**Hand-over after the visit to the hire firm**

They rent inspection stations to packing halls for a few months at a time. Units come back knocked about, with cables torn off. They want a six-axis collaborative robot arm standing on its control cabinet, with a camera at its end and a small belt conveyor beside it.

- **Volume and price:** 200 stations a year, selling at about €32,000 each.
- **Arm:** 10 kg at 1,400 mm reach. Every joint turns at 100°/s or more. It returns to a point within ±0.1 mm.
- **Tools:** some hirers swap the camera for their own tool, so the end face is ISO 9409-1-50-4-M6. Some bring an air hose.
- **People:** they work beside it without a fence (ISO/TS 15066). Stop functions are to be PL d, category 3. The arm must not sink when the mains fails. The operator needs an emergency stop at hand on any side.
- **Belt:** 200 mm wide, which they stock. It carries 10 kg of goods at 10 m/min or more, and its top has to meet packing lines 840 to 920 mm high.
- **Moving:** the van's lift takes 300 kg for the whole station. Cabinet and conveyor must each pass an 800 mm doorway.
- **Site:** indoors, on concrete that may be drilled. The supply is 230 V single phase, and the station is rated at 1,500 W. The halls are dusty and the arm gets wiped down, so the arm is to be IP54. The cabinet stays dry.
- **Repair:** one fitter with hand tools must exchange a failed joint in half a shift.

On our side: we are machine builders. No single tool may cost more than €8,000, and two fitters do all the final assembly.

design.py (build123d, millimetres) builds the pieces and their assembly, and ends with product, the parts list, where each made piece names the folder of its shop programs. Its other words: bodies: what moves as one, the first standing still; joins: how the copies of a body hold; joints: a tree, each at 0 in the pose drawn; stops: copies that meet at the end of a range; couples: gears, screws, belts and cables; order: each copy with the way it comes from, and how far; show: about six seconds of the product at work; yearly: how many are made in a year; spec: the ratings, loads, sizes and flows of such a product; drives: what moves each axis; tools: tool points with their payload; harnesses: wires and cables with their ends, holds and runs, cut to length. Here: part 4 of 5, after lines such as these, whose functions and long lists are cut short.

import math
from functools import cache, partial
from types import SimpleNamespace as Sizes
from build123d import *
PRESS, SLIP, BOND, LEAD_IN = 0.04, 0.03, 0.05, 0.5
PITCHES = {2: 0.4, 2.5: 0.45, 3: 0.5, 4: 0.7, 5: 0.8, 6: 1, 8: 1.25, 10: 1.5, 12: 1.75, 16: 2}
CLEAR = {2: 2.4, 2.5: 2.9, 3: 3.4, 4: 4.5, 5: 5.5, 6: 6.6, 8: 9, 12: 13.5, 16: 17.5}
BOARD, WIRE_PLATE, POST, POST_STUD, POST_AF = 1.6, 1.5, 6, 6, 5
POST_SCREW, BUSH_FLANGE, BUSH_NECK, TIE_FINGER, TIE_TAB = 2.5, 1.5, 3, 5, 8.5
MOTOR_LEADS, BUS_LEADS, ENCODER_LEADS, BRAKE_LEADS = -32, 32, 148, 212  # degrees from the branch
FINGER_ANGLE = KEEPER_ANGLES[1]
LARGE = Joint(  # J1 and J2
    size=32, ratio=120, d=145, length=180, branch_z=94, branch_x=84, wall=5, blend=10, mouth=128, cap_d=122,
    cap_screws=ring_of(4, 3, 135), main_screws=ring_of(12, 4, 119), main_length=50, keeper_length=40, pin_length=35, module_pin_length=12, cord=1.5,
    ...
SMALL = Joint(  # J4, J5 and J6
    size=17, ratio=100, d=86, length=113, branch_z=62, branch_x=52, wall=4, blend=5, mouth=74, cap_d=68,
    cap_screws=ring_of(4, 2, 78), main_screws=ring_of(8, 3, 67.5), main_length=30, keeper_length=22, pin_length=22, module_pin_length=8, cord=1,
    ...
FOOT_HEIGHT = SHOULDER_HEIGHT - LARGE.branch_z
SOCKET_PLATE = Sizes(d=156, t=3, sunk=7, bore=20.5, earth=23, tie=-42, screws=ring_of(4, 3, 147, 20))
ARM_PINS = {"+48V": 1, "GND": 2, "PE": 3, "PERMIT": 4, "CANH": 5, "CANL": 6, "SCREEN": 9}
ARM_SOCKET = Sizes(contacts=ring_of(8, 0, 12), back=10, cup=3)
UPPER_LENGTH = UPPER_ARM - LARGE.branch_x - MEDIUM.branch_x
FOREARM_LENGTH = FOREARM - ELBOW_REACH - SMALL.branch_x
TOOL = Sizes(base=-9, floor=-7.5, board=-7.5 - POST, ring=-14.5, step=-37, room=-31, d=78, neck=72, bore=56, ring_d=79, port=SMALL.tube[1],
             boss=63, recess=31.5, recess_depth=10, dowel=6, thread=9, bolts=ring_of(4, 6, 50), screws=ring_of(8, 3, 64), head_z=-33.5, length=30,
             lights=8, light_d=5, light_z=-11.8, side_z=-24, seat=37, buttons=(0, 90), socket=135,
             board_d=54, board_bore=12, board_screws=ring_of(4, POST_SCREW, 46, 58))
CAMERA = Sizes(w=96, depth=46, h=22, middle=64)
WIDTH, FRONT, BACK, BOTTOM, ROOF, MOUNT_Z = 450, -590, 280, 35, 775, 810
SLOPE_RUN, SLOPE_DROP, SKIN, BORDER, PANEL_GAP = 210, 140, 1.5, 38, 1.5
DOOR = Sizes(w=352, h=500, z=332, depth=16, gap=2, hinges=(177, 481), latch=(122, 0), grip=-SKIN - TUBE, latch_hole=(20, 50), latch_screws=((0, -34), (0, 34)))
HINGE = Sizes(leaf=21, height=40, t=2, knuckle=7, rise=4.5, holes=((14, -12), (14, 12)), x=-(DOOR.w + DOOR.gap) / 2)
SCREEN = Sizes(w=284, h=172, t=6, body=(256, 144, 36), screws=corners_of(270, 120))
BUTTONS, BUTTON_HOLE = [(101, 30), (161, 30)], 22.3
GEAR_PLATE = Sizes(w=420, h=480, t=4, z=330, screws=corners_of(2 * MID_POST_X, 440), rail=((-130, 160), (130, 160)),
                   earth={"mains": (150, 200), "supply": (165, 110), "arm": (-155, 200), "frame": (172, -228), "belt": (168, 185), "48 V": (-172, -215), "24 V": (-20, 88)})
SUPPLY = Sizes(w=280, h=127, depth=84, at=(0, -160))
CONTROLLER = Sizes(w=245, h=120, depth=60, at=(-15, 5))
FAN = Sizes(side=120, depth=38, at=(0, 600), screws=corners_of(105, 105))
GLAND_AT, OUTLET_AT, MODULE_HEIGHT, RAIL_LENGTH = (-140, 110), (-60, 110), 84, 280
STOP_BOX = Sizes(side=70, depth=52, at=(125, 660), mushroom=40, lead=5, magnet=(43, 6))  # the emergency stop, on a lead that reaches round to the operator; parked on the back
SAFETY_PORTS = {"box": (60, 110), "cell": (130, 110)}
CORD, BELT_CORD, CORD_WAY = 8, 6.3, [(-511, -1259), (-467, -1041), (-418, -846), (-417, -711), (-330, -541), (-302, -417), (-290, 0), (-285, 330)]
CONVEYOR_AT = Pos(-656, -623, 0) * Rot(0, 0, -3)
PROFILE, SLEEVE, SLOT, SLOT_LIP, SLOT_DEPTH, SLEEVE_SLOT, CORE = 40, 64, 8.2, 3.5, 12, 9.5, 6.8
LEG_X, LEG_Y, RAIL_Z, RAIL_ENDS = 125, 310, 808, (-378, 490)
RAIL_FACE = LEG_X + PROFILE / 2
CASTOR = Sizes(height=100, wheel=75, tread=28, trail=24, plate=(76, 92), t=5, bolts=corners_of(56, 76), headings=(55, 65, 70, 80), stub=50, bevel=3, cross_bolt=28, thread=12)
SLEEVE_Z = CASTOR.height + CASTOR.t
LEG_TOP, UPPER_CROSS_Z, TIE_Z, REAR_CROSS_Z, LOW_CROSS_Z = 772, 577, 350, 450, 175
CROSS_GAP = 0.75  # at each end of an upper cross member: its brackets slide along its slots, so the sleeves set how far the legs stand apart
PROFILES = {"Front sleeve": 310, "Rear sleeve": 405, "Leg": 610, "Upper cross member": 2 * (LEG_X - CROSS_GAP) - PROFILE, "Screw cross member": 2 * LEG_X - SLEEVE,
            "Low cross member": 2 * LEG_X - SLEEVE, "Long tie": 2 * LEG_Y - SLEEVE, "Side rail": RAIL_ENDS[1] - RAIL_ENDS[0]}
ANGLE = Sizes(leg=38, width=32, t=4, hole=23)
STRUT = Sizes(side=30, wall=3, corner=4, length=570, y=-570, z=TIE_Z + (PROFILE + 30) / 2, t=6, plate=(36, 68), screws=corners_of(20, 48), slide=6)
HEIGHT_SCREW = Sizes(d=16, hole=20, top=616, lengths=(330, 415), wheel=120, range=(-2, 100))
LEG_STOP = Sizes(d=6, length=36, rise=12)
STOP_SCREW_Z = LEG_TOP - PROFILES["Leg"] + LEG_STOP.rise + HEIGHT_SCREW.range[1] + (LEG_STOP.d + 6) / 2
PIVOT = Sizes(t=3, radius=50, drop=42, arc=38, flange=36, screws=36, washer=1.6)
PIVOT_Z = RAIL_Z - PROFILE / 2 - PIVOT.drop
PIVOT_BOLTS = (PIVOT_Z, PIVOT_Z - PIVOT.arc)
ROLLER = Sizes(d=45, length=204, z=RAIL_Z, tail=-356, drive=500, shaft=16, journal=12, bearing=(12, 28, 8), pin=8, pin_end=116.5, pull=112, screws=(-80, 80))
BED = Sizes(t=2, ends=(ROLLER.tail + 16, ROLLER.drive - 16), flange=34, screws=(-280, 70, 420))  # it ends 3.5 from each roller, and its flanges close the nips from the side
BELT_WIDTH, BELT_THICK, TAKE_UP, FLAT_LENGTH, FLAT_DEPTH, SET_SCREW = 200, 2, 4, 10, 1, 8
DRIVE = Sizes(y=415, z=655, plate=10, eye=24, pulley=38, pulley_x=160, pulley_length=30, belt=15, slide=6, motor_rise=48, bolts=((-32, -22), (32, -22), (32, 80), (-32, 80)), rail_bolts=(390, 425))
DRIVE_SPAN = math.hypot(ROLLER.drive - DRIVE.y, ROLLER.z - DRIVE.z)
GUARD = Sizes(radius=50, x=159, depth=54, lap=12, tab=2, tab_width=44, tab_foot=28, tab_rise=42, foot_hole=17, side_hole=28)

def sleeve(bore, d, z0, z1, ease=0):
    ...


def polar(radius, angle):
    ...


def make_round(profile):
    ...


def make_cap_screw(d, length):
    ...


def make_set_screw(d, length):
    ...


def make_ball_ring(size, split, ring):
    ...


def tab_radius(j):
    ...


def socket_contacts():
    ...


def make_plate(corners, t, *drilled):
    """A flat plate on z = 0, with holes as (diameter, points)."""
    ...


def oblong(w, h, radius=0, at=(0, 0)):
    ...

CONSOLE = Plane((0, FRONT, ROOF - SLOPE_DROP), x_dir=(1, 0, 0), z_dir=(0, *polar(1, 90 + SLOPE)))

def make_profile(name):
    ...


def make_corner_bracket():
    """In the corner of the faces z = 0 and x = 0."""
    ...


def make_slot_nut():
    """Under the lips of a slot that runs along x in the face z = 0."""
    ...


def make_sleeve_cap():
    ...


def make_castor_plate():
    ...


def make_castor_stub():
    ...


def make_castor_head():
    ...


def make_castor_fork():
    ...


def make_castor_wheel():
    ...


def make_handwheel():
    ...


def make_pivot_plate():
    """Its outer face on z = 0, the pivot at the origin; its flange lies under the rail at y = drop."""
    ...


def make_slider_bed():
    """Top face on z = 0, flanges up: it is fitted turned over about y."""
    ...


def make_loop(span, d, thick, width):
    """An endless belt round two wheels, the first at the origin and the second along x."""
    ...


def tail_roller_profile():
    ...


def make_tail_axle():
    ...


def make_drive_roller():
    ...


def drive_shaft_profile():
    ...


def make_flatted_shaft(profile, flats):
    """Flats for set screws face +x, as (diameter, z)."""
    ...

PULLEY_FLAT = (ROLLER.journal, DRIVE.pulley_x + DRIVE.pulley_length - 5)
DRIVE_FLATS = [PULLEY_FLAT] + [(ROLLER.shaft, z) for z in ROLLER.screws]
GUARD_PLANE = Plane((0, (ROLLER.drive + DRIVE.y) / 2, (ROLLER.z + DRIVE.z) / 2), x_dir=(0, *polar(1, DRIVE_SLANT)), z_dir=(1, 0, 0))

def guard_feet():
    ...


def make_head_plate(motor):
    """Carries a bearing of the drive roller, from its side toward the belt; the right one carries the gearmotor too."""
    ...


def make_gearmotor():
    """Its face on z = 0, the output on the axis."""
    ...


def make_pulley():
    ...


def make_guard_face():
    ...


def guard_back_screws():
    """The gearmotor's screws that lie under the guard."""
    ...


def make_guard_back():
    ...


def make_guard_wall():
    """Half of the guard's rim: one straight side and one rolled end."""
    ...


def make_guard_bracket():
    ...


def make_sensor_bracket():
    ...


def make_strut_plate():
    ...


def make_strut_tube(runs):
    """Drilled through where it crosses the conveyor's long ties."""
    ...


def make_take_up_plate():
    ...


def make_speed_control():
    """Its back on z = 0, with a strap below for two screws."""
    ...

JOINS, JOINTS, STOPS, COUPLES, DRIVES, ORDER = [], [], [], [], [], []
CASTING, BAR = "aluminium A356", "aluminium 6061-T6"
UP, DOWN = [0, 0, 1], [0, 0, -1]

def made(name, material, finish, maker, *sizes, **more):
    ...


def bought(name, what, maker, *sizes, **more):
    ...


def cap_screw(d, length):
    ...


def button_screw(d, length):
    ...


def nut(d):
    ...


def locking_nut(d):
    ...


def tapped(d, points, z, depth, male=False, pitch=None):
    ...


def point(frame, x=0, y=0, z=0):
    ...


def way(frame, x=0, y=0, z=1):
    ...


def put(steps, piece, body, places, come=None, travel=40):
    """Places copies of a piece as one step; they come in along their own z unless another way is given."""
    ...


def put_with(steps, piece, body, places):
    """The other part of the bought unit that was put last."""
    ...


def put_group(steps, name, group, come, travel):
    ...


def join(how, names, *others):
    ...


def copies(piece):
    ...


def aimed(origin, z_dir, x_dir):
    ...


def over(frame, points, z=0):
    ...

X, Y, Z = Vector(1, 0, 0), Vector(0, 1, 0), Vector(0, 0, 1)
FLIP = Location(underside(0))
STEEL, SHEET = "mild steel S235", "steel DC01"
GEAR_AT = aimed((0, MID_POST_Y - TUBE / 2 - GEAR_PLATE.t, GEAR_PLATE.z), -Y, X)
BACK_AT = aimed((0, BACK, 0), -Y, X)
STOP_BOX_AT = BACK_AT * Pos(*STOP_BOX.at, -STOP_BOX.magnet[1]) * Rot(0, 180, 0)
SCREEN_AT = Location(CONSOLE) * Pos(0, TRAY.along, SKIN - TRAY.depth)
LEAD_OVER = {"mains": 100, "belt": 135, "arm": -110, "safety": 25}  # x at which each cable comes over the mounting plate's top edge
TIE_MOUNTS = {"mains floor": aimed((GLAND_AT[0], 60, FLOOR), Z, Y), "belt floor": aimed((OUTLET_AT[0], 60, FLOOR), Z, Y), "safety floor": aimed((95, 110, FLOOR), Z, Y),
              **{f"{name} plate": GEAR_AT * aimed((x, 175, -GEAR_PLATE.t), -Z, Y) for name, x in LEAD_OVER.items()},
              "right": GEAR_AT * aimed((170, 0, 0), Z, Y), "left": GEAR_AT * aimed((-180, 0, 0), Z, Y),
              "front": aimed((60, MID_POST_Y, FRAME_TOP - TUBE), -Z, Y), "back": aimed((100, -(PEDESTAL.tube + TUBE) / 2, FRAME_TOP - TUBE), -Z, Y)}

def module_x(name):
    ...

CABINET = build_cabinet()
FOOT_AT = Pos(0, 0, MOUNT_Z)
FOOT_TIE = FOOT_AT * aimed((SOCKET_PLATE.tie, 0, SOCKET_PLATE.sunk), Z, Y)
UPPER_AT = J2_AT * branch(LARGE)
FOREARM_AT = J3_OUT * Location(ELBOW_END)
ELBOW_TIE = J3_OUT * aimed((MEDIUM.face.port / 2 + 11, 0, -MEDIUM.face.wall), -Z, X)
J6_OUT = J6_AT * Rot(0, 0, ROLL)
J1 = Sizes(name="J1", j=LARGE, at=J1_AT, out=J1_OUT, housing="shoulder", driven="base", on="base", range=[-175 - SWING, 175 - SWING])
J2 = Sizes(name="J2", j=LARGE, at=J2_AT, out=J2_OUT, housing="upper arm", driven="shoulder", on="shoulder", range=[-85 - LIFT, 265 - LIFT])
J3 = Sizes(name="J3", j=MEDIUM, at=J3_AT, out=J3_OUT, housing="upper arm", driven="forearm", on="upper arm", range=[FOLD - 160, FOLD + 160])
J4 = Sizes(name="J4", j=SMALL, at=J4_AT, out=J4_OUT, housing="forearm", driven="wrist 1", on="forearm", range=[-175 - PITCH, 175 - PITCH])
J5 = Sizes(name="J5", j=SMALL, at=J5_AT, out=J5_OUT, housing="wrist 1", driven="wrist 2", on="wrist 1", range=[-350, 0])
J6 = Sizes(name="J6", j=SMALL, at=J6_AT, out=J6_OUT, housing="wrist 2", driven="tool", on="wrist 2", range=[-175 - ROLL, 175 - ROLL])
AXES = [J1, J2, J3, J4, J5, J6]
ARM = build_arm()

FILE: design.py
def build_conveyor():
    belt, sides, bright = Sizes(), (-1, 1), dict(material="steel", finish="zinc steel")
    at = lambda origin, z_dir=Z, x_dir=X: CONVEYOR_AT * aimed(origin, z_dir, x_dir)
    across = lambda x, y, z, s=1: at((x, y, z), X * s, Y)
    toward = lambda v: way(CONVEYOR_AT, *v)
    slot_nut = bought("Slot nut", "T-slot nut M6 for slot 8", make_slot_nut, threads=tapped(6, [(0, 0)], -1.5, 6.5), **bright)
    plated = lambda d, length: bought(f"Plated screw M{d}x{length}", f"ISO4762 M{d}x{length}", make_cap_screw, d, length, finish="zinc steel")
    bars = {}

    def bar(steps, name, place, come, travel=80):
        """A length of profile; the slot nuts that it will need are slid in beforehand."""
        group, body = [], "bed" if name in ("Leg", "Upper cross member", "Side rail") else "base"
        copy = put(group, made(name, "aluminium 6063-T6", "anodised aluminium", make_profile, name), body, place)
        put_group(steps, copy.lower().replace("-", " "), group, toward(come), travel)
        bars[copy] = group, place, PROFILES[name], body
        return copy

    def bolt(steps, copy, origin, out, grip, length=12, side=None):
        """An M6 screw through so much metal into a slot nut of that profile."""
        group, place, run, body = bars[copy]
        seat = Location(Plane(point(CONVEYOR_AT, *origin), x_dir=way(place), z_dir=toward(out)))
        put(group, slot_nut, body, seat, way(place), run + 20) if len(group) == 1 else put_with(group, slot_nut, body, seat)
        screw = put(steps, plated(6, length), body, seat * Pos(0, 0, grip), travel=length + 8)
        if side:
            steps[-1] = {"put": steps[-1]["put"], "path": [[38 * v for v in toward(out)], [120 * v for v in toward(side)]]}
        return screw

    def corner(steps, member, post, origin, along, out, side):
        put(steps, bought("Corner bracket", "die-cast corner bracket 38 x 38 for slot 8", make_corner_bracket, material="aluminium", finish="aluminium"), bars[member][3], at(origin, out, along), toward(side), 70)
        bolt(steps, member, Vector(origin) + along * ANGLE.hole, out, ANGLE.t, side=side)
        bolt(steps, post, Vector(origin) + out * ANGLE.hole, along, ANGLE.t, side=side)

    def brace(steps, name, posts, middle, along, gap=0):
        half, side = PROFILES[name] / 2, Z.cross(along) * (-1 if middle[0] > 0 else 1)
        member = bar(steps, name, at(Vector(middle) - along * half, along, Z.cross(along)), side)
        for s, post in zip(sides, posts):
            for out in (Z, -Z):
                corner(steps, member, post, Vector(middle) + along * s * (half + gap) + out * (PROFILE / 2), along * -s, out, side)
        return member

    # Two stands: sleeves on castors, legs sliding in them, each pair lifted by a handwheel on a self-locking screw.
    # Both handwheels are turned in step, so the bed stays level; the braked stands are one body with the cabinet
    steps, sleeves, legs, headings = [], {}, {}, iter(CASTOR.headings)
    castor = "swivel castor 75, with a brake on wheel and swivel"
    for end, name, cross_z, rod in zip(sides, ("Front sleeve", "Rear sleeve"), (TIE_Z, REAR_CROSS_Z), HEIGHT_SCREW.lengths):
        y, stand, upper = end * LEG_Y, [], []
        sleeves[end] = [bar(stand, name, at((s * LEG_X, y, SLEEVE_Z)), X * s) for s in sides]
        brace(stand, "Screw cross member", sleeves[end], (0, y, cross_z), X)
        if end > 0:
            brace(stand, "Low cross member", sleeves[end], (0, y, LOW_CROSS_Z), X)
        for s, tube in zip(sides, sleeves[end]):
            foot, plug = at((s * LEG_X, y, 0)), []
            plate = put(plug, made("Castor plate", STEEL, "zinc steel", make_castor_plate), "base", foot * Pos(0, 0, CASTOR.height))
            join("weld", put(plug, made("Castor stub", STEEL, "zinc steel", make_castor_stub), "base", foot * Pos(0, 0, SLEEVE_Z)), plate)
            swivel = foot * Rot(0, 0, next(headings))
            axle, which = swivel * aimed((CASTOR.trail, 0, CASTOR.wheel / 2), Y, X), f"{name.split()[0].lower()} {'left' if s < 0 else 'right'}"
            head = put(plug, bought("Castor head", castor, make_castor_head, **bright), "base", foot, DOWN)
            fork = put_with(plug, bought("Castor fork", castor, make_castor_fork, grams=220, **bright), f"{which} castor", swivel)
            wheel = put_with(plug, bought("Castor wheel", castor, make_castor_wheel, material="plastic", finish="#3a3532 plastic"), f"{which} wheel", axle)
            for body, on, place, brake in ((f"{which} castor", "base", foot * Pos(0, 0, CASTOR.height - 10), [head, fork]), (f"{which} wheel", f"{which} castor", axle, [fork, wheel])):
                JOINTS.append({"name": body, "type": "hinge", "on": on, "moves": body, "at": point(place), "axis": way(place), "holds_by": brake})
            for spot in CASTOR.bolts:
                put(plug, locking_nut(6), "base", foot * Pos(*spot, CASTOR.height - 4) * FLIP, way(foot, *spot, 0), 60)
            put(plug, button_screw(6, 16), "base", over(foot, CASTOR.bolts, SLEEVE_Z), travel=60)
            put_group(stand, f"castor under {tube.lower().replace('-', ' ')}", plug, DOWN, 70)
            side = at((s * LEG_X, y - SLEEVE / 2, SLEEVE_Z + CASTOR.cross_bolt), -Y)
            put(stand, bought("Spacer", "spacer sleeve 6.2 x 8 x 9.5", make_round, sleeve(6.2, 8, -SLEEVE_SLOT, 0), **bright), "base", side)  # keeps the screw's pull off the slot's lips
            put(stand, bought("Square washer", "square washer 6.6 x 20 x 2", make_plate, oblong(20, 20, 1), 2, (CLEAR[6], [(0, 0)]), **bright), "base", side)
            put(stand, plated(6, 20), "base", side * Pos(0, 0, 2))
            join("press", put(stand, bought("Sleeve cap", "guide cap for the 64 telescopic profile", make_sleeve_cap, material="plastic", finish="#a9a59c plastic"), "base", foot * Pos(0, 0, SLEEVE_Z + PROFILES[name])), tube)
        legs[end] = [bar(upper, "Leg", at((s * LEG_X, y, LEG_TOP - PROFILES["Leg"])), X * s) for s in sides]
        brace(upper, "Upper cross member", legs[end], (0, y, UPPER_CROSS_Z), X, CROSS_GAP)  # its four screws stay finger tight until the legs stand in their sleeves
        pin = bought("Stop pin", f"spring pin {LEG_STOP.d} x {LEG_STOP.length}", make_round, sleeve(3.6, LEG_STOP.d, 0, LEG_STOP.length, 0.3), material="spring steel", finish="zinc steel")
        pins = [put(upper, pin, "bed", at((s * LEG_X, y - LEG_STOP.length / 2, LEG_TOP - PROFILES["Leg"] + LEG_STOP.rise), Y), travel=60) for s in sides]
        d, which = HEIGHT_SCREW.d, name.split()[0].lower()
        spindle = put(upper, bought(f"Height screw {rod}", f"threaded spindle M{d} x {rod}", make_round, sleeve(0, d, -rod, 0, 0.6), threads=tapped(d, [(0, 0)], 0, rod, True), **bright),
                      "bed", at((0, y, HEIGHT_SCREW.top)), travel=600)
        for out in (Z, -Z):
            put(upper, nut(d), "bed", at(Vector(0, y, UPPER_CROSS_Z) + out * (PROFILE / 2), out), travel=rod)
        hub, crank = at((0, y, cross_z + PROFILE / 2)), f"{which} handwheel"
        wheel = put(upper, bought("Handwheel", "spoked handwheel 120, M16", make_handwheel, material="cast iron", finish="chrome", threads=tapped(d, [(0, 0)], 38, 38)), crank, hub, DOWN, rod)
        put_group(stand, f"{which} legs", upper, UP, 380)
        JOINTS.append({"name": crank, "type": "hinge", "on": "base", "moves": crank, "at": point(hub), "axis": DOWN, "lifts_off": True})  # a nut that the bed's weight keeps on its cross member
        COUPLES.append({"follows": crank, "drive": "belt height", "ratio": 360 / PITCHES[d], "between": [wheel, spindle]})
        if end < 0:  # the lock nut is run off its screw before the bed is raised
            lock, off = at((0, y, cross_z - PROFILE / 2), -Z), 360 * (HEIGHT_SCREW.range[1] // PITCHES[d] + 1)
            put(stand, nut(d), "lock nut", lock, travel=cross_z)
            JOINTS.append({"name": "belt height", "type": "slide", "on": "base", "moves": "bed", "at": point(hub), "axis": UP, "range": list(HEIGHT_SCREW.range), "after": {"lock nut": off}})
            JOINTS.append({"name": "lock nut", "type": "screw", "on": "bed", "moves": "lock nut", "at": point(lock), "axis": DOWN, "pitch": PITCHES[d], "range": [0, off], "comes_out": True})
        for s, tube, leg, pin in zip(sides, sleeves[end], legs[end], pins):
            join("press", pin, leg)
            seat = (s * LEG_X, y + SLEEVE / 2, STOP_SCREW_Z)
            put(stand, "Square washer", "base", at(seat, Y))
            STOPS.append({"joint": "belt height", "at": HEIGHT_SCREW.range[1], "between": [pin, bolt(stand, tube, seat, Y, 2, 20)]})
        put_group(steps, f"{which} stand", stand, toward(Y * end), 80)
    ties = [brace(steps, "Long tie", [sleeves[end][k] for end in sides], (s * LEG_X, 0, TIE_Z), Y) for k, s in enumerate(sides)]

    # Bed with its rollers and belt
    r, deck, tail, drive = ROLLER, [], [], []
    rings = [bought(f"Bearing 6001 {ring}", "BEARING 6001", make_ball_ring, r.bearing, 17.1, ring) for ring in ("inner", "outer")]
    put(deck, made("Slider bed", "stainless steel 304", "stainless steel", make_slider_bed), "bed", at((0, 0, r.z + r.d / 2), -Z, -X))
    idler = put(tail, made("Tail roller", BAR, "aluminium", make_round, tail_roller_profile()), "tail roller", across(0, r.tail, r.z))
    put(tail, made("Tail axle", "stainless steel 303", "stainless steel", make_tail_axle), "bed", across(0, r.tail, r.z), travel=260)
    for s in sides:
        seat = across(s * (r.length / 2 - r.bearing[2]), r.tail, r.z, s)
        put(tail, rings[0], "bed", seat)
        join("press", put_with(tail, rings[1], "tail roller", seat), idler)
    rails = [bar(deck, "Side rail", at((s * LEG_X, RAIL_ENDS[0], RAIL_Z), Y), X * s) for s in sides]
    for s, rail in zip(sides, rails):
        for y in BED.screws:
            bolt(deck, rail, (s * (LEG_X - PROFILE / 2), y, RAIL_Z), X * -s, BED.t, 10)
    put_group(deck, "tail roller", tail, toward(-Y), 80)
    shaft = put(drive, made("Drive shaft", "stainless steel 303", "stainless steel", make_flatted_shaft, drive_shaft_profile(), DRIVE_FLATS), "drive roller", across(0, r.drive, r.z))
    drum = put(drive, made("Drive roller", BAR, "aluminium", make_drive_roller), "drive roller", across(0, r.drive, r.z), travel=320)
    set_screw = bought(f"Set screw M6x{SET_SCREW}", f"ISO4026 M6x{SET_SCREW}", make_set_screw, 6, SET_SCREW)  # on flats, with threadlocker
    put(drive, set_screw, "drive roller", [at((x, r.drive + r.shaft / 2 - FLAT_DEPTH + SET_SCREW, r.z), Y) for x in r.screws])
    races = []
    for s in sides:
        join("press", put(drive, rings[0], "drive roller", across(s * RAIL_FACE, r.drive, r.z, s), travel=60), shaft)
        races.append(put_with(drive, rings[1], "bed", across(s * RAIL_FACE, r.drive, r.z, s)))
    put_group(deck, "drive roller", drive, toward(Y), 60)
    band = put(deck, bought("Conveyor belt", "PVC conveyor belt 200 x 2, closed in place by a spiral lace and its pin", make_loop, r.drive - r.tail, r.d, BELT_THICK, BELT_WIDTH, material="rubber", finish="#0a6b3c rubber"), "bed", across(0, r.tail, r.z))
    deck[-1] = {"put": [band], "in_place": "wound"}
    for s, rail, race, name in zip(sides, rails, races, ("Bearing plate", "Motor plate")):
        head = put(deck, made(name, BAR, "aluminium", make_head_plate, s > 0), "bed", across(s * (RAIL_FACE + DRIVE.plate / 2) - DRIVE.plate / 2, r.drive, r.z), toward(X * s), 60)
        if s > 0:  # the bearing on the motor's side locates the roller, and the other slides in its seat
            join("press", race, head)
        for y in DRIVE.rail_bolts:
            bolt(deck, rail, (s * RAIL_FACE, y, RAIL_Z), X * s, DRIVE.plate, 20)
        nose = at((s * LEG_X, RAIL_ENDS[0], RAIL_Z), -Y, X * -s)
        put(deck, made("Take up plate", "stainless steel 304", "stainless steel", make_take_up_plate), "bed", nose)
        put(deck, plated(8, 20), "bed", nose * Pos(0, 0, TAKE_UP))
        put(deck, cap_screw(4, 35), "bed", nose * Pos(LEG_X - r.pull, 0, TAKE_UP))
    sensor = (-LEG_X, RAIL_ENDS[0] + 24, RAIL_Z + PROFILE / 2)
    put(deck, made("Sensor bracket", SHEET, "blackened steel", make_sensor_bracket), "bed", at(sensor))
    bolt(deck, rails[0], Vector(sensor) + Y * 17, Z, BED.t, 10)
    for s, rail in zip(sides, rails):
        for end in sides:
            put(deck, made("Pivot plate", STEEL, "zinc steel", make_pivot_plate), "bed", at((s * (RAIL_FACE + PIVOT.t), end * LEG_Y, PIVOT_Z), X * -s, Y * -s), DOWN, 220)
            for k in sides:
                bolt(deck, rail, (s * LEG_X, end * LEG_Y + k * PIVOT.screws, RAIL_Z - PROFILE / 2), -Z, PIVOT.t)
    put_group(steps, "bed", deck, UP, 220)
    washer = bought("Wide washer M6", "ISO7093 M6", make_round, sleeve(6.4, 18, 0, PIVOT.washer), finish="zinc steel")
    for s in sides:  # the pivots' bolts go right through the legs
        on = lambda x, out: [across(s * x, end * LEG_Y, z, out) for end in sides for z in PIVOT_BOLTS]
        put(steps, plated(6, 55), "bed", on(RAIL_FACE + PIVOT.t, s), travel=70)
        put(steps, bought("Slot spacer", f"spacer sleeve 6.2 x 8 x {SLOT_DEPTH}", make_round, sleeve(6.2, 8, -SLOT_DEPTH, 0), **bright), "bed", on(RAIL_FACE - PROFILE, -s))
        put(steps, washer, "bed", on(RAIL_FACE - PROFILE, -s))
        put(steps, nut(6), "bed", on(RAIL_FACE - PROFILE - PIVOT.washer, -s))

    # Gearmotor, toothed belt and guard
    d, motor, outer = DRIVE, "geared motor 230 V 90 W, 15:1, 93 rpm, 7 Nm", RAIL_FACE + DRIVE.plate
    belt.motor = put(steps, bought("Gearmotor", motor, make_gearmotor, material="steel", finish="#232c36 paint", grams=4300, threads=tapped(6, d.bolts, 0, 12)), "bed", across(RAIL_FACE, d.y, d.z), toward(-X), 360)
    output = put_with(steps, bought("Gearmotor shaft", motor, make_flatted_shaft, sleeve(0, r.journal - 0.02, RAIL_FACE - 20, d.pulley_x + d.pulley_length, LEAD_IN), [PULLEY_FLAT],
                                    material="steel", finish="steel"), "belt motor", across(0, d.y, d.z))
    middle, paint = CONVEYOR_AT * Location(GUARD_PLANE), "#dfe3ee paint"
    put(steps, made("Guard back", SHEET, paint, make_guard_back), "bed", middle * Pos(0, 0, outer), travel=60)
    put(steps, button_screw(6, 20), "bed", over(middle, guard_back_screws(), outer + SKIN) + over(across(outer, d.y, d.z), d.bolts[-1:]))
    pulley = bought("Toothed pulley", "toothed pulley 24-5M-15, bore 12", make_pulley, material="aluminium", finish="aluminium",
                    threads=[{"male": False, "d": 6, "pitch": 1, "from": [14, 0, d.pulley_length - 5], "to": [6, 0, d.pulley_length - 5]}])
    pulleys = []
    for body, y, z in (("belt motor", d.y, d.z), ("drive roller", r.drive, r.z)):
        pulleys.append(put(steps, pulley, body, across(d.pulley_x, y, z)))
        put(steps, set_screw, body, at((d.pulley_x + d.pulley_length - 5, y + r.journal / 2 - FLAT_DEPTH + SET_SCREW, z), Y))
    toothed = put(steps, bought("Toothed belt", "toothed belt 470-5M-15", make_loop, DRIVE_SPAN, d.pulley, 2, d.belt, material="rubber", finish="black rubber"),
                  "bed", middle * Pos(-DRIVE_SPAN / 2, 0, d.pulley_x + 10))
    steps[-1] = {"put": [toothed], "in_place": "wound"}
    guard = []
    lid = put(guard, made("Guard face", SHEET, paint, make_guard_face), "bed", middle * Pos(0, 0, GUARD.x + GUARD.depth))
    halves = [middle * Rot(0, 0, angle) for angle in (0, 180)]
    for half in halves:
        join("weld", put(guard, made("Guard wall", SHEET, paint, make_guard_wall), "bed", half * Pos(0, 0, GUARD.x), toward(-X), 70), lid)
    for half in halves:
        put(guard, made("Guard bracket", SHEET, "zinc steel", make_guard_bracket), "bed", half * Pos(0, GUARD.radius, outer), way(half, 0, 1, 0))
        put(guard, plated(6, 10), "bed", half * aimed((0, GUARD.radius + GUARD.tab, outer + GUARD.side_hole), Y, X))
        put(guard, nut(6), "bed", half * aimed((0, GUARD.radius - SKIN, outer + GUARD.side_hole), -Y, X))
        guard[-1] = {"put": guard[-1]["put"], "path": [[-30 * v for v in way(half, 0, 1, 0)], [60 * v for v in toward(-X)]]}
    put_group(steps, "guard", guard, toward(X), 70)
    put(steps, plated(6, 10), "bed", [across(outer + GUARD.tab, y, z) for y, z in guard_feet()], travel=70)
    box = Vector(LEG_X, LEG_Y + SLEEVE / 2, 432)
    belt.control_at = at(box, Y, -X)
    belt.control = put(steps, bought("Speed control", "speed control box 230 V 90 W with switch and fuse, in an earthed steel case", make_speed_control, material="steel", finish="#8d9694 paint", grams=600), "base", belt.control_at, toward(X), 120)
    for drop in (90, 114):
        bolt(steps, sleeves[1][1], box - Z * drop, Y, 3)
    put_group(ORDER, "conveyor", steps, toward(-X), 400)

    # On site: the strut goes in from the conveyor's far side, over both long ties
    strut, strut_set, post = STRUT, [], aimed((-WIDTH / 2, STRUT.y, STRUT.z), -X, Y)
    crossings = [(x, (strut.y - point(CONVEYOR_AT, x)[1]) / toward(Y)[1]) for x in (-LEG_X, LEG_X)]
    runs = [-WIDTH / 2 - strut.t - point(CONVEYOR_AT, *crossing)[0] for crossing in crossings]
    strut_plate = put(strut_set, made("Strut plate", STEEL, "zinc steel", make_strut_plate), "base", post)
    join("weld", put(strut_set, made("Strut tube", STEEL, "zinc steel", make_strut_tube, runs), "base", post * Pos(0, 0, strut.t)), strut_plate)
    ORDER.extend([{"group": "strut", "steps": strut_set}, {"put": ["@strut"], "path": [[0, 0, 30], [-700, 0, 0]]}])
    put(ORDER, button_screw(4, 12), "base", over(post, strut.screws, strut.t))
    for tie, crossing in zip(ties, crossings):
        bolt(ORDER, tie, (*crossing, TIE_Z + PROFILE / 2), Z, strut.side, 40)

    for name, y, z in (("belt motor", d.y, d.z), ("drive roller", r.drive, r.z), ("tail roller", r.tail, r.z)):
        JOINTS.append({"name": name, "type": "hinge", "on": "bed", "moves": name, "at": point(CONVEYOR_AT, RAIL_FACE * (name == "belt motor"), y, z), "axis": toward(-X)})
    COUPLES.append({"follows": "drive roller", "drive": "belt motor", "between": pulleys[::-1], "belt": toothed})
    COUPLES.append({"follows": "tail roller", "drive": "drive roller", "between": [idler, drum], "belt": band})
    DRIVES.append({"joint": "belt motor", "by": [belt.motor, output], "rated": 7, "peak": 10, "speed": 560, "brake": False})
    return belt


CONVEYOR = build_conveyor()

FREE_LENGTHS = {
    "Foot earth": [92], "J1 bus": [25, 39, 335, 105], "J2 bus": [25, 39, 42, 50, 241], "J3 bus": [43, 50, 33, 45, 755], "J4 bus": [25, 39, 585, 26, 39, 167],
    "J5 bus": [19, 20, 26, 39, 139], "J6 bus": [19, 20, 26, 39, 139], "Tool bus": [19, 20, 108, 18],
    **{f"{axis.name} {lead}": [length] for axis in AXES for lead, length in zip(("phases", "brake", "encoder"), {32: (85, 39, 24), 25: (70, 33, 24), 17: (55, 30, 20)}[axis.j.size])},
    "Drag button": [70], "Record button": [70], "Tool port": [66], "Camera lead": [42],
    "Mains cord": [1990, 240, 745, 81, 175, 200], "Drive mains": [145, 195, 105], "Logic mains": [90], "Belt mains": [85], "Belt feed": [225, 725, 81, 155, 165],
    "Drive rail": [190, 125, 135, 57], "Contactor link": [90], "Fuse link": [85], "Fused rail": [85], "Drive bond": [61], "Arm cable": [720, 80, 170, 235, 440, 180],
    "Controller supply": [90], "Safety supply": [90], "Logic bond": [90], "Screen supply": [165], "Screen link": [375], "Fan lead": [215, 245, 425],
    "Stop circuit": [48, 140, 190], "Contactor 1 control": [90], "Contactor 2 control": [120], "Belt control": [165], "Safety link": [90], "Belt cord": [1335], "Belt motor lead": [490, 595],
    "Safety ports": [85, 85, 105, 700, 210], "Emergency stop lead": [2625],
    "Frame earth": [105], "Door earth": [200], "Left panel earth": [240], "Right panel earth": [240],
}
# Rails: 230 V, 10 A from the cord through the breaker to both supplies, and through the belt relay to the conveyor's outlet.
#   Earth goes to the mounting plate, drive supply, body, door, side panels, outlet and the arm's foot. The minus of both supplies is bonded to the mounting plate, and never switched.
#   48 V from the drive supply through two contactors, the fuse (12 A, 20 A for two seconds; it charges the boards softly) and past the braking chopper, then from board to board down the arm.
#   Each wrist board has a 5 A fuse before the thinner wires that go on from it, the tool board 1 A, and each brake 0.5 A.
#   24 V, 5 A from the logic supply to controller, safety controller, screen and fan. Two wires on one terminal share a twin ferrule.
# Stop, category 1: either channel of the emergency stop box, of the cell's emergency or protective stop, or of the stop button trips the safety controller. It drops the belt relay
#   and READY at once, and the controller ramps the arm down. After 0.8 s it opens both contactors and drops PERMIT, which shuts off every gate driver and brake coil in hardware.
# Stop, category 0: if either watchdog output of the controller fails, PERMIT and both contactors drop with no delay. The chopper stays on the arm's side.
#   Start resets either stop only if both mirror contacts and the belt relay's feedback contact report open contacts. Without a cell, the bridging plug closes the four loops of its socket.
# Each joint's board drives its motor (socket J3), releases its brake (J6) and reads both encoder rings (J7). After 0.2 s it holds the brake off at half voltage, a quarter of the heat.
#   The tool board ends the bus, reads the two teach buttons, and passes on the poses and verdicts that the camera sends it by RS-485; its frames stay in the camera.
#   CAN is a twisted pair. Its screen in the cabinet ends on the foot's earth screw; from there the arm's shut metal body screens it.
#   The bus is fine-stranded PTFE wire, loose in a braid. It is free in the hollow shaft and its rounded mouth, and is tied off with the joint at mid travel.
# The conveyor's speed control has its own switch and fuse; its earthed case and the gearmotor's are bolted to the conveyor's frame.
HARNESSES = []
BUS_SIGNALS, CAN_PAIR = {"CANH": "yellow", "CANL": "green", "PERMIT": "orange"}, ("CANH", "CANL")
TOOL_BUS, TOOL_PORT = ("+48V", "GND", *CAN_PAIR), ("+24V", "GND", "RS485_A", "RS485_B", "IN", "OUT")
BUS_WIRE = {32: ("AWG16", 12), 25: ("AWG16", 5), 17: ("AWG22", 3.5)}  # size and amps without end
PHASE_WIRE = {32: ("AWG12", 18), 25: ("AWG16", 11), 17: ("AWG22", 2.8)}


def harness(name, after, ends, runs, holds=None, **conductors):
    """Each run is listed by its ends, holds and points; its free lengths come from the table, in turn."""
    lengths, laid = iter(FREE_LENGTHS.get(name, [])), []
    for run in runs:
        via, more = (run["via"], run) if isinstance(run, dict) else (run, {})
        laid.append({**more, "via": [item for stop in via[:-1] for item in ([stop, next(lengths, 0)] if isinstance(stop, str) else [stop])] + via[-1:]})
    HARNESSES.append({"name": name, "ends": ends, "holds": holds or {}, "runs": laid, **({"after": after} if after else {}), **conductors})


def terminal(copy, by, frame, at, out, row=None, **more):
    return {"on": copy, "by": by, "at": point(frame, *at), "out": way(frame, *out), **({"row": way(frame, *row)} if row else {}), **more}


def header(unit, ref, **more):
    return {"board": unit.board, "ref": ref, **more}


def around(axis, radius, angle, z):
    return point(axis.at, *polar(radius, angle), z)


def side_lead(copy, axis, radius, angle, z, pitch):
    return terminal(copy, "lead", axis.at * Rot(0, 0, angle), (radius, 0, z), X, Y, pitch=pitch)


def bus_wires(j, a, b, amps=None):
    """Both ends give the pin of each net that they take."""
    size, amps = BUS_WIRE[j.size][0], amps or BUS_WIRE[j.size][1]
    kinds = {"+48V": (size, "red", amps), "GND": (size, "black", amps), "PERMIT": ("AWG28", BUS_SIGNALS["PERMIT"], 0.05)}
    name = lambda net: "ONWARD>+48V" if net == "+48V" and j is SMALL else net
    pair = {"kind": "2x0.08 twisted pair thin-wall PTFE robot cable", "d": 1.2, "from": a["CANH"].split(".")[0], "to": b["CANH"].split(".")[0],
            "cores": [[net, a[net].split(".")[1], b[net].split(".")[1], BUS_SIGNALS[net], 0.05] for net in CAN_PAIR]}
    return dict(wires=[[name(net), a[net], b[net], f"{size} flex PTFE {colour}", amps] for net, (size, colour, amps) in kinds.items() if net in b], cables=[pair])


def pins(end, nets):
    return {net: f"{end}.{k}" for k, net in enumerate(nets, 1)}


def bus_pins(end):
    return pins(end, ("GND", "+48V")) | pins(f"{end} bus", BUS_SIGNALS)


def braided(*via):
    return {"via": list(via), "cover": "braid"}


def bus_tie(mount, place):
    return {"tie": mount, "at": point(place, z=7.5), "along": way(place, *X), "after": mount}


def shaft_side(axis):
    """From a board to the grommet over the hollow shaft. The wrists' tubes pass only the crimped contacts, and the housings go on after threading."""
    late = {"after": axis.fitted, **({"fitted_in_place": True} if axis.j is SMALL else {})}
    ends = {"shaft": header(axis, "J1", **late), "shaft bus": header(axis, "J4", **late)}
    holds = {"cap": {"by": axis.cap_bush, "at": point(axis.at, z=axis.j.plate_z + 0.75), "along": way(axis.at), "after": axis.cap_bush}}
    return ends, holds, [["shaft", "cap"], ["shaft bus", "cap"]]


def branch_side(axis, end="branch"):
    """From a board down through its notch to the tie on the wire plate's finger, and beside the motor to the branch."""
    j, edge, tie = axis.j, axis.j.board.d / 2 - 4.5, f"{end} tie"
    ends = {end: header(axis, "J2", after=axis.fitted), f"{end} bus": header(axis, "J5", after=axis.fitted)}
    holds = {tie: {"tie": axis.plate, "at": around(axis, tab_radius(j) + 2.4, FINGER_ANGLE, j.plate_z - TIE_TAB / 3), "along": way(axis.at), "after": axis.seated}}
    gap = j.case_d / 2 + 5
    trunk = [tie, around(axis, gap, BUS_LEADS - 4, j.brake_top - 8), around(axis, gap + 1, 8, j.branch_z + 5)]
    return ends, holds, [[end, tie], [f"{end} bus", around(axis, edge, BUS_LEADS + 16, j.board_z + 7), tie]], trunk


def wire_arm():
    # The base socket is wired on the bench, and a loop in the foot lets its plate be lowered
    tips, socket = SOCKET_PLATE.sunk - SOCKET_PLATE.t + ARM_SOCKET.back + ARM_SOCKET.cup, {net: f"socket.{pin}" for net, pin in ARM_PINS.items()}

    def cups(*nets):
        places = {str(ARM_PINS[net]): Vector(*socket_contacts()[ARM_PINS[net]], tips) for net in nets}
        return terminal(ARM.socket, "solder", FOOT_AT, sum(places.values(), Vector()) / len(nets), Z, pins={pin: point(FOOT_AT, *at) for pin, at in places.items()}, after=ARM.earth)

    harness("Foot earth", ARM.earth, {"socket": cups("PE", "SCREEN"), "earth": terminal(ARM.earth, "ring M4", FOOT_AT, (SOCKET_PLATE.earth, 0, SOCKET_PLATE.sunk), Y, Z)},
            [["socket", point(FOOT_AT, 5, 22, 38), point(FOOT_AT, 16, 38, 22), "earth"]],
            wires=[["PE", socket["PE"], "earth.1", "AWG16 silicone green-yellow"], ["SCREEN>PE", socket["SCREEN"], "earth.1", "AWG24 silicone grey"]])
    ends, holds, runs = shaft_side(J1)
    loop = [point(FOOT_AT, *p) for p in ((0, 0, FOOT_HEIGHT), (12, -12, 50), (20, -38, 34), (-12, -50, 24), (-38, -28, 16))]
    tail = ["foot", point(FOOT_AT, -34, 26, 26), point(FOOT_AT, -12, 8, 44), "socket"]
    harness("J1 bus", J1.plate, ends | {"socket": cups("+48V", "GND", *BUS_SIGNALS)}, runs + [braided("cap", *loop, "foot"), tail],
            holds | {"foot": bus_tie(ARM.foot_mount, FOOT_TIE)}, **bus_wires(LARGE, bus_pins("shaft"), socket))

    # Each section is threaded through its module on the bench. Its tail hangs out of the driven casting's cap end until the next module is in, and is then tied and plugged
    for name, through, beside in (("J2 bus", J2, J1), ("J4 bus", J3, J4), ("J5 bus", J4, J5), ("J6 bus", J5, J6)):
        (ends, holds, runs), (more_ends, more_holds, more_runs, trunk) = shaft_side(through), branch_side(beside)
        if through is J3:  # tied in the elbow bend while this is open
            holds["bend"] = bus_tie(ARM.elbow_mount, ELBOW_TIE)
            runs.append(braided(*trunk, point(FOREARM_AT, z=FOREARM_LENGTH), point(FOREARM_AT), "bend"))
            trunk = ["bend"]
        harness(name, through.plate, ends | more_ends, runs + more_runs + [braided(*trunk, point(through.at), "cap")], holds | more_holds, **bus_wires(through.j, bus_pins("shaft"), bus_pins("branch")))
    (ends, holds, runs, trunk), (more_ends, more_holds, more_runs, far) = branch_side(J2), branch_side(J3, "elbow")
    more_holds["elbow tie"]["after"] = J3.plate  # its slack reaches out of the elbow housing's output end, where it is tied before the module goes in
    harness("J3 bus", J2.seated, ends | more_ends, runs + more_runs + [braided(*trunk, *[point(UPPER_AT, x, 0, z) for x, z in ((0, 20), (30, 120), (-30, 250), (30, 380), (0, UPPER_LENGTH - 10))], *far[::-1])], holds | more_holds,
            **bus_wires(LARGE, bus_pins("branch"), bus_pins("elbow"), 8))
    ends, holds, runs = shaft_side(J6)
    holds["base"] = {"by": ARM.bush, "at": point(J6_OUT, z=TOOL.floor + 0.75), "along": way(J6_OUT), "after": ARM.bush}
    harness("Tool bus", J6.plate, ends | {"tool": header(ARM, "J1", after=ARM.fitted)}, runs + [braided("cap", "base"), ["base", "tool"]], holds, **bus_wires(SMALL, bus_pins("shaft"), pins("tool", TOOL_BUS), 0.5))

    for axis in AXES:
        j, edge, (size, amps) = axis.j, axis.j.board.d / 2 - 2, PHASE_WIRE[axis.j.size]
        gap = j.case_d / 2 + 4
        rise = lambda angle: [around(axis, edge, angle, j.board_z - 2), around(axis, edge, angle, j.board_z + 3)]
        harness(f"{axis.name} phases", axis.stator, {"motor": side_lead(axis.stator, axis, j.stator[0] / 2 - 2, MOTOR_LEADS, j.case_end - j.notch / 2, j.notch / 4), "board": header(axis, "J3", after=axis.fitted)},
                [["motor", around(axis, gap, MOTOR_LEADS, j.brake_top - 5), rise(MOTOR_LEADS)[0], "board"]],
                wires=[[phase, f"motor.{k}", f"board.{k}", f"{size} flex PTFE {colour}", amps] for k, (phase, colour) in enumerate(zip("UVW", ("yellow", "blue", "white")), 1)])
        harness(f"{axis.name} brake", axis.fitted, {"brake": side_lead(axis.brake, axis, j.case_d / 2, BRAKE_LEADS, j.brake_top - 4, 1.2), "board": header(axis, "J6")},
                [["brake", around(axis, gap - 1, BRAKE_LEADS, j.brake_top + 2), *rise(BRAKE_LEADS), "board"]],
                wires=[["COIL", "brake.1", "board.1", "AWG28 silicone red", 0.25], ["BRAKE", "brake.2", "board.3", "AWG28 silicone black", 0.25]])
        signals = zip(("+5V", "GND", "ENC_CLK", "ENC_DATA", "ENC_MOTOR", "ENC_OUTPUT"), ("red", "black", "white", "green", "blue", "yellow"))
        harness(f"{axis.name} encoder", axis.fitted, {"reader": side_lead(axis.reader, axis, j.board.posts.pcd / 2 + 3, ENCODER_LEADS, j.plate_z - BOARD / 2, 0.9), "board": header(axis, "J7")},
                [["reader", *rise(ENCODER_LEADS), "board"]], wires=[[net, f"reader.{k}", f"board.{k}", f"AWG30 silicone {colour}", 0.05] for k, (net, colour) in enumerate(signals, 1)])

    # Tool end: these leads are long enough to plug in before the flange goes on
    room = J6_OUT * FLIP * Pos(0, 0, -TOOL.side_z)
    leads = (("Drag button", "J3", {1: "DRAG", 2: "GND"}, [(16, 3, 2), (6, 12, 4), (-4, 6, 0)]), ("Record button", "J4", {1: "RECORD", 3: "GND"}, [(-2, -16, 3), (-8, -4, 4), (4, 5, -2)]),
             ("Tool port", "J2", dict(enumerate(TOOL_PORT, 1)), [(-12, -10, 0), (-8, 0, -1), (4, -6, -4)]))
    for (name, ref, nets, points), fitting, port in zip(leads, ARM.fittings, ARM.ports):
        harness(name, ARM.fitted, {"part": terminal(fitting, "lead", port, (0, 0, -10), -Z, Y, pitch=7 / len(nets)), "board": header(ARM, ref)}, [["part", *[point(room, *p) for p in points], "board"]],
                wires=[[net, f"part.{k}", f"board.{pin}", f"AWG28 silicone {colour}", 0.3] for k, ((pin, net), colour) in enumerate(zip(nets.items(), ("brown", "blue", "yellow", "green", "white", "grey")), 1)])
    harness("Camera lead", None, {"plug": terminal(ARM.fittings[2], "M8 6", ARM.ports[2], (0, 0, 1.5), Z), "camera": terminal(ARM.camera, "mould", ARM.camera_at, (0, CAMERA.depth / 2, -CAMERA.h / 2), Y)},
            [["plug", "camera"]], cables=[{"kind": "4x0.14 screened twisted pair cable", "d": 3.6, "from": "plug", "to": "camera",
                                           "cores": [[net, str(k), str(k), colour, 0.2] for k, (net, colour) in enumerate(zip(TOOL_PORT, ("brown", "blue", "yellow", "green")), 1)]}])


def wire_cabinet():
    c, spot, x, rail_y = CABINET, partial(point, GEAR_AT), module_x, GEAR_PLATE.rail[0][1]
    clamp = lambda name, side, z, pitch=10: terminal(c.modules[name], "ferrule", GEAR_AT, (x(name), rail_y + side * MODULE_HEIGHT / 2, z), Y * side, X, pitch=pitch)
    supply = lambda side, z=40: terminal(c.supply, "ferrule", GEAR_AT, (side * SUPPLY.w / 2, SUPPLY.at[1], z), X * side, Y, pitch=10)
    port = lambda by, x: terminal(c.controller, by, GEAR_AT, (x, CONTROLLER.at[1] + 45, CONTROLLER.depth), Z, X)
    earth = lambda name, out: terminal(c.earth[name], "ring M4", GEAR_AT, (*GEAR_PLATE.earth[name], 0), out, Z)
    screen = lambda by, x: terminal(c.screen, by, SCREEN_AT, (x, 30, -SCREEN.body[2]), -Z, X)
    ties = lambda *names: {name: {"tie": c.mounts[name], "at": point(TIE_MOUNTS[name], z=10), "along": way(TIE_MOUNTS[name], *X)} for name in names}
    strip = lambda name: {"by": "strip", "at": spot(LEAD_OVER[name], 255, -14), "along": UP}
    pair = lambda nets, size, colours, amps: [[net, f"a.{k}", f"b.{k}", f"{size} mm2 {colour}", amps] for k, (net, colour) in enumerate(zip(nets, colours), 1)]
    control = lambda *nets: pair(nets, 0.5, ("red", "black", "white", "grey"), 0.2)
    mains, low = (("L", "N"), 1.5, ("brown", "blue")), (("+24V", "0V"), 0.75, ("red", "black"))
    lay = lambda name, *more, **conductors: harness(name, c.fitted, *more, **conductors)

    def link(name, a, b, side, z, wires, pitches=(10, 10), reach=38):
        """A loop between two modules of the rail."""
        lay(name, {"a": clamp(a, side, z, pitches[0]), "b": clamp(b, side, z, pitches[1])}, [["a", spot((x(a) + x(b)) / 2, rail_y + side * (MODULE_HEIGHT / 2 + reach), z), "b"]], wires=wires)

    def mains_cable(start, size, d, amps):
        cores = (("L", "brown", amps), ("N", "blue", amps), ("PE", "green-yellow", 0))
        return dict(cables=[{"kind": f"3x{size} mains cable", "d": d, "from": start, "to": "strip", "cores": [[net, str(k), str(k), colour, amps] for k, (net, colour, amps) in enumerate(cores, 1)]}],
                    wires=[[net, f"strip.{k}", end, f"{size} mm2 {colour}", amps] for k, ((net, colour, amps), end) in enumerate(zip(cores, ("b.1", "b.2", "pe.1")), 1)])

    # 230 V
    floor = [[*p, CORD / 2] for p in CORD_WAY]
    lay("Mains cord", {"wall": {"by": "open", "at": floor[0], "out": [0.2, 1, 0]}, "strip": strip("mains"), "b": clamp("breaker", 1, 30, 18), "pe": earth("mains", Y)},
        [["wall", *floor[1:], [-190, BACK + 130, 40], "gland", "mains floor", [0, -120, 120], [90, -220, 360], "mains plate", "strip"], ["strip", spot(100, 305, 10), "b"], ["strip", spot(130, 315, 5), "pe"]],
        {"gland": {"by": c.gland, "at": point(BACK_AT, *GLAND_AT, -8.5), "along": list(Y)}, **ties("mains floor", "mains plate")}, **mains_cable("wall", 1.5, CORD, 8))
    lay("Drive mains", {"a": clamp("breaker", -1, 20, 18), "b": supply(1), "pe": earth("supply", -Y)}, [["a", spot(125, 85, 20), "right", spot(180, -130, 30), "b"], ["pe", "right"]], ties("right"),
        wires=pair(*mains, 6.5) + [["PE", "pe.1", "b.3", "1.5 mm2 green-yellow"]])
    link("Logic mains", "breaker", "logic", -1, 54, pair(*mains, 0.6), (18, 10))
    link("Belt mains", "breaker", "relay", -1, 38, pair(*mains, 0.8), (18, 9))
    lay("Belt feed", {"outlet": terminal(c.outlet, "mould", BACK_AT, (*OUTLET_AT, 10), Z), "strip": strip("belt"), "b": clamp("relay", 1, 24, 9), "pe": earth("belt", Y)},
        [["outlet", "belt floor", [60, -120, 120], [130, -220, 360], "belt plate", "strip"], ["strip", spot(132, 295, 8), "b"], ["strip", spot(160, 295, 0), "pe"]],
        ties("belt floor", "belt plate"), **mains_cable("outlet", 1.0, BELT_CORD, 0.8))

    # 48 V
    lay("Drive rail", {"a": supply(-1), "plus": clamp("contactor 1", -1, 42), "minus": clamp("fuse", -1, 42)},
        [["a", spot(-180, -130, 30), "left", spot(-170, 60, 25), "fork"], ["fork", spot(-45, 72, 42), "plus"], ["fork", "minus"]], {**ties("left"), "fork": {"at": spot(-125, 76, 42), "along": list(X)}},
        wires=[["+48V", "a.1", "plus.1", "6 mm2 red", 12], ["GND", "a.2", "minus.1", "6 mm2 black", 12]])
    link("Contactor link", "contactor 1", "contactor 2", 1, 22, pair(["+48V"], 6, ["red"], 12))
    link("Fuse link", "contactor 2", "fuse", -1, 20, pair(["+48V"], 6, ["red"], 12))
    link("Fused rail", "fuse", "chopper", 1, 42, pair(("+48V", "GND"), 2.5, ("red", "black"), 12), (8, 10))
    lay("Drive bond", {"a": supply(-1, 16), "b": earth("48 V", Y)}, [["a", "b"]], wires=[["GND>PE", "a.1", "b.1", "6 mm2 green-yellow"]])
    cores = {"+48V": ("b.1", 2.5, "red", 12), "GND": ("b.2", 2.5, "black", 12), "PE": ("pe.1", 2.5, "green-yellow", 0), "PERMIT": ("permit.1", 0.25, BUS_SIGNALS["PERMIT"], 0.05)}
    cores |= {net: (pin, 0.25, BUS_SIGNALS[net], 0.05) for net, pin in pins("data", CAN_PAIR).items()} | {"SCREEN": ("data.3", 0.25, "grey", 0)}
    lay("Arm cable", {"plug": terminal(ARM.socket, "M23 9", FOOT_AT, (0, 0, SOCKET_PLATE.sunk - SOCKET_PLATE.t - 18), -Z, after="@foot"), "strip": strip("arm"),
                      "b": clamp("chopper", 1, 20), "permit": clamp("safety", 1, 18), "data": port("pluggable 3.81 3", -115), "pe": earth("arm", Y)},
        [["plug", [-15, -30, 540], [-60, -160, 385], [-100, -290, 390], "arm plate", "strip"], ["strip", spot(-116, 305, 6), "b"], ["strip", spot(-70, 305, 5), spot(-5, 280, 15), "permit"],
         {"via": ["strip", spot(-125, 315, 30), spot(-130, 240, 115), spot(-120, 130, 130), "data"], "cover": "twisted"}, ["strip", spot(-138, 305, 5), "pe"]], ties("arm plate"),
        cables=[{"kind": "3x2.5 + 3x0.25 hybrid cable with a screened twisted pair", "d": 11, "from": "plug", "to": "strip",
                 "cores": [[net, str(ARM_PINS[net]), str(ARM_PINS[net]), f"{colour} {size} mm2", amps] for net, (_, size, colour, amps) in cores.items()]}],
        wires=[[net, f"strip.{ARM_PINS[net]}", end, f"{size} mm2 {colour}", amps] for net, (end, size, colour, amps) in cores.items()])

    # 24 V
    lay("Controller supply", {"a": clamp("logic", -1, 80), "b": port("pluggable 5.08 2", 70)}, [["a", spot(66, 80, 100), "b"]], wires=pair(*low, 1.3))
    link("Safety supply", "logic", "safety", -1, 32, pair(*low, 0.8))
    lay("Logic bond", {"a": clamp("logic", -1, 14), "b": earth("24 V", X)}, [["a", "b"]], wires=[["0V>PE", "a.1", "b.1", "1.5 mm2 green-yellow"]])
    lay("Screen supply", {"a": clamp("logic", 1, 70), "b": screen("pluggable 5.08 2", 40)}, [["a", "b"]], wires=pair(*low, 1.1))
    lay("Screen link", {"a": port("RJ45", -30), "b": screen("RJ45", -40)}, [["a", spot(-30, 110, 145), spot(-30, 220, 130), "b"]], cables=[{"kind": "Cat6 patch cable", "d": 4, "from": "a", "to": "b"}])
    lay("Fan lead", {"a": clamp("logic", 1, 22), "b": terminal(c.fan, "lead", BACK_AT, (FAN.at[0] + FAN.side / 2, FAN.at[1], 30), X, Y, pitch=2.5)},
        [["a", spot(60, 330, 10), "front", "back", [105, 100, 690], [105, 225, 610], "b"]], ties("front", "back"), wires=pair(*low, 0.2))

    # Stop circuit
    start, stop = (terminal(copy, "ferrule", Location(CONSOLE), (*at, -42), -Z, X, pitch=4.5) for copy, at in zip(c.buttons, BUTTONS))
    buttons = {"TEST1": ("stop.1", "orange"), "STOP1": ("stop.2", "blue"), "TEST2": ("stop.3", "violet"), "STOP2": ("stop.4", "grey"), "+24V": ("start.1", "red"), "START": ("start.2", "white")}
    lay("Stop circuit", {"a": clamp("safety", 1, 90, 5), "start": start, "stop": stop}, [["a", "fork"], ["fork", spot(88, 232, 128), "start"], ["fork", spot(130, 225, 128), "stop"]],
        {"fork": {"at": spot(48, 238, 100), "along": list(X)}}, wires=[[net, f"a.{k}", end, f"0.5 mm2 {colour}", 0.02] for k, (net, (end, colour)) in enumerate(buttons.items(), 1)])
    for k, z in ((1, 55), (2, 72)):
        link(f"Contactor {k} control", "safety", f"contactor {k}", 1, z, control(f"CONTACTOR{k}", "0V", f"TEST{k}", f"MIRROR{k}"), (5, 7))
    link("Belt control", "safety", "relay", 1, 42, control("BELT", "0V", "TEST1", "MIRROR3"), (5, 4), 50)
    lay("Safety link", {"a": clamp("safety", -1, 85, 5), "b": port("pluggable 3.81 4", 20)}, [["a", spot(20, 80, 102), "b"]], wires=control("READY", "WATCHDOG1", "WATCHDOG2", "BELT_RUN"))

    # Emergency stop: each channel runs through the box, then through the cell's socket (pins 1-2 and 3-4). The cell's protective stop has pins 5-6 and 7-8
    loops = [wire for k, first in ((1, 1), (2, 3)) for wire in (
        [f"TEST{k}", f"a.{first}", f"box.{first}", "orange"], [f"BOX{k}", f"box.{first + 1}", f"cell.{first}", "white"], [f"EMERGENCY{k}", f"cell.{first + 1}", f"a.{first + 1}", "blue"],
        [f"TEST{k}", f"a.{first + 4}", f"cell.{first + 4}", "violet"], [f"GUARD{k}", f"cell.{first + 5}", f"a.{first + 5}", "grey"])]
    sockets = {name: terminal(c.ports[name], "solder", BACK_AT, (*at, 10), Z, X, pitch=1.6) for name, at in SAFETY_PORTS.items()}
    lay("Safety ports", {"a": clamp("safety", 1, 30, 5), **sockets},
        [["box", "fork"], ["cell", "fork"], {"via": ["fork", "safety floor", [90, -20, 130], [45, -170, 400], "safety plate"], "cover": "sleeve"}, {"via": ["safety plate", spot(25, 268, -10), spot(22, 275, 20), "a"], "cover": "ties"}],
        {"fork": {"at": [95, 200, 108], "along": list(Y)}, **ties("safety floor", "safety plate")}, wires=[[net, a, b, f"0.25 mm2 {colour}", 0.02] for net, a, b, colour in loops])
    s, slack = STOP_BOX, [(120, 420), (60, 800), (-60, 1100), (-260, 1100), (-300, 850), (-100, 700), (40, 560)]
    harness("Emergency stop lead", None, {"box": terminal(c.stop_box, "mould", STOP_BOX_AT, (0, -s.side / 2 - 18, s.depth / 2), -Y), "plug": terminal(c.ports["box"], "M12 4", BACK_AT, (*SAFETY_PORTS["box"], -14), -Z)},
            [["box", [s.at[0], BACK + 80, 150], *[[*p, s.lead / 2] for p in slack], "plug"]],
            cables=[{"kind": "4x0.34 cable", "d": s.lead, "from": "plug", "to": "box",
                     "cores": [[net, str(k), str(k), colour, 0.02] for k, (net, colour) in enumerate((("TEST1", "brown"), ("BOX1", "white"), ("TEST2", "blue"), ("BOX2", "black")), 1)]}])

    # The welded body, the door and both side panels each have an earth lead of their own
    ring = lambda stud, face: terminal(stud, "ring M4", face, (0, 0, 0), X, Z)
    bonds = [("Frame earth", earth("frame", -Y), c.frame_stud, [spot(160, -252, 25), spot(135, -255, 20)]), ("Door earth", ring(*c.post_stud), c.door_stud, [[HINGE.x + 35, FRONT + 55, DOOR.z]])]
    bonds += [(f"{side} panel earth", ring(*post), stud, [[s * 185, -510, 215], [s * 190, -445, 150]]) for side, s, post, stud in zip(("Left", "Right"), (-1, 1), c.side_studs, c.panel_studs)]
    for name, start, stud, points in bonds:
        harness(name, None, {"a": start, "b": ring(*stud)}, [["a", *points, "b"]], wires=[["PE", "a.1", "b.1", "2.5 mm2 flex green-yellow"]])


def wire_conveyor():
    b, spot = CONVEYOR, partial(point, CONVEYOR_AT)
    outlet = lambda z: terminal(b.control, "mould", b.control_at, (0, -75, z), -Y)
    cores = lambda **colours: [[net, str(k), str(k), colour, 0.8] for k, (net, colour) in enumerate(colours.items(), 1)]
    harness("Belt cord", None, {"box": outlet(85), "plug": terminal(CABINET.outlet, "M12 power 3", BACK_AT, (*OUTLET_AT, -14), -Z)},
            [["box", [-490, -160, 250], [-460, -115, 190], [-435, -50, 140], [-420, 230, 15], [-380, 440, 4], [-240, 520, 15], [-100, 470, 80], "plug"]],
            cables=[{"kind": "3x1.0 mains cable", "d": BELT_CORD, "from": "plug", "to": "box", "cores": cores(L="brown", N="blue", PE="green-yellow")}])
    motor = terminal(b.motor, "mould", CONVEYOR_AT, (RAIL_FACE - 75, DRIVE.y + 43, DRIVE.z + DRIVE.motor_rise), Y)
    # One tie round the upper cross member keeps the lead out of the belt. Below it the lead hangs behind the handwheel in a loop, which takes the bed's whole travel
    harness("Belt motor lead", None, {"motor": motor, "box": outlet(40)},
            [["motor", spot(40, 505, 745), spot(-10, 485, 757), spot(-60, 465, 745), spot(-80, 435, 680), spot(-30, 375, 620), "high", spot(90, 375, 555), spot(45, 410, 490), spot(0, 400, 420), spot(15, 395, 330), spot(70, 385, 250), spot(120, 382, 290), "box"]],
            {"high": {"tie": "Upper cross member-2", "at": spot(50, LEG_Y + PROFILE / 2 + 4, UPPER_CROSS_Z), "along": way(CONVEYOR_AT, *X)}},
            cables=[{"kind": "4x0.75 cable", "d": 6.4, "from": "box", "to": "motor", "cores": cores(PE="green-yellow", U1="brown", U2="blue", Z2="black")}])


wire_arm()
wire_cabinet()
wire_conveyor()


if __name__ == "__main__":
    assembly = Compound(children=[
        *copies("Base plate"),  # Base plate
        *copies("Frame post"),  # Frame post
        *copies("Middle post"),  # Middle post
        *copies("Hinge post"),  # Hinge post
        *copies("Latch post"),  # Latch post
        *copies("Earth stud"),  # Earth stud
        *copies("Serrated lock washer"),  # Serrated lock washer
        *copies("Nut M4"),  # Nut M4
        *copies("Door stop"),  # Door stop
        *copies("Frame rail"),  # Frame rail
        *copies("Frame beam"),  # Frame beam
        *copies("Panel lug"),  # Panel lug
        *copies("Hood"),  # Hood
        *copies("Pedestal plate"),  # Pedestal plate
        *copies("Pedestal tube"),  # Pedestal tube
        *copies("Console tray"),  # Console tray
        *copies("Back sheet"),  # Back sheet
        *copies("Side frame"),  # Side frame
        *copies("Levelling foot"),  # Levelling foot
        *copies("Foot pad"),  # Foot pad
        *copies("Nut M16"),  # Nut M16
        *copies("Mounting plate"),  # Mounting plate
        *copies("Drive supply"),  # Drive supply
        *copies("Controller"),  # Controller
        *copies("DIN rail"),  # DIN rail
        *copies("Button screw M4x6"),  # Button screw M4x6
        *copies("Earth screw"),  # Earth screw
        *copies("Belt relay"),  # Belt relay
        *copies("Circuit breaker"),  # Circuit breaker
        *copies("Logic supply"),  # Logic supply
        *copies("Safety controller"),  # Safety controller
        *copies("Contactor"),  # Contactor
        *copies("Drive fuse"),  # Drive fuse
        *copies("Braking chopper"),  # Braking chopper
        *copies("Button screw M4x8"),  # Button screw M4x8
        *copies("Fan"),  # Fan
        *copies("Cap screw M4x45"),  # Cap screw M4x45
        *copies("Locking nut M4"),  # Locking nut M4
        *copies("Cable gland"),  # Cable gland
        *copies("Belt outlet"),  # Belt outlet
        *copies("Emergency stop socket"),  # Emergency stop socket
        *copies("Cell safety socket"),  # Cell safety socket
        *copies("Lock nut M16"),  # Lock nut M16
        *copies("Bridging plug"),  # Bridging plug
        *copies("Emergency stop box"),  # Emergency stop box
        *copies("Emergency stop mushroom"),  # Emergency stop mushroom
        *copies("Pot magnet"),  # Pot magnet
        *copies("Touch screen"),  # Touch screen
        *copies("Start button"),  # Start button
        *copies("Start button cap"),  # Start button cap
        *copies("Lock nut M22"),  # Lock nut M22
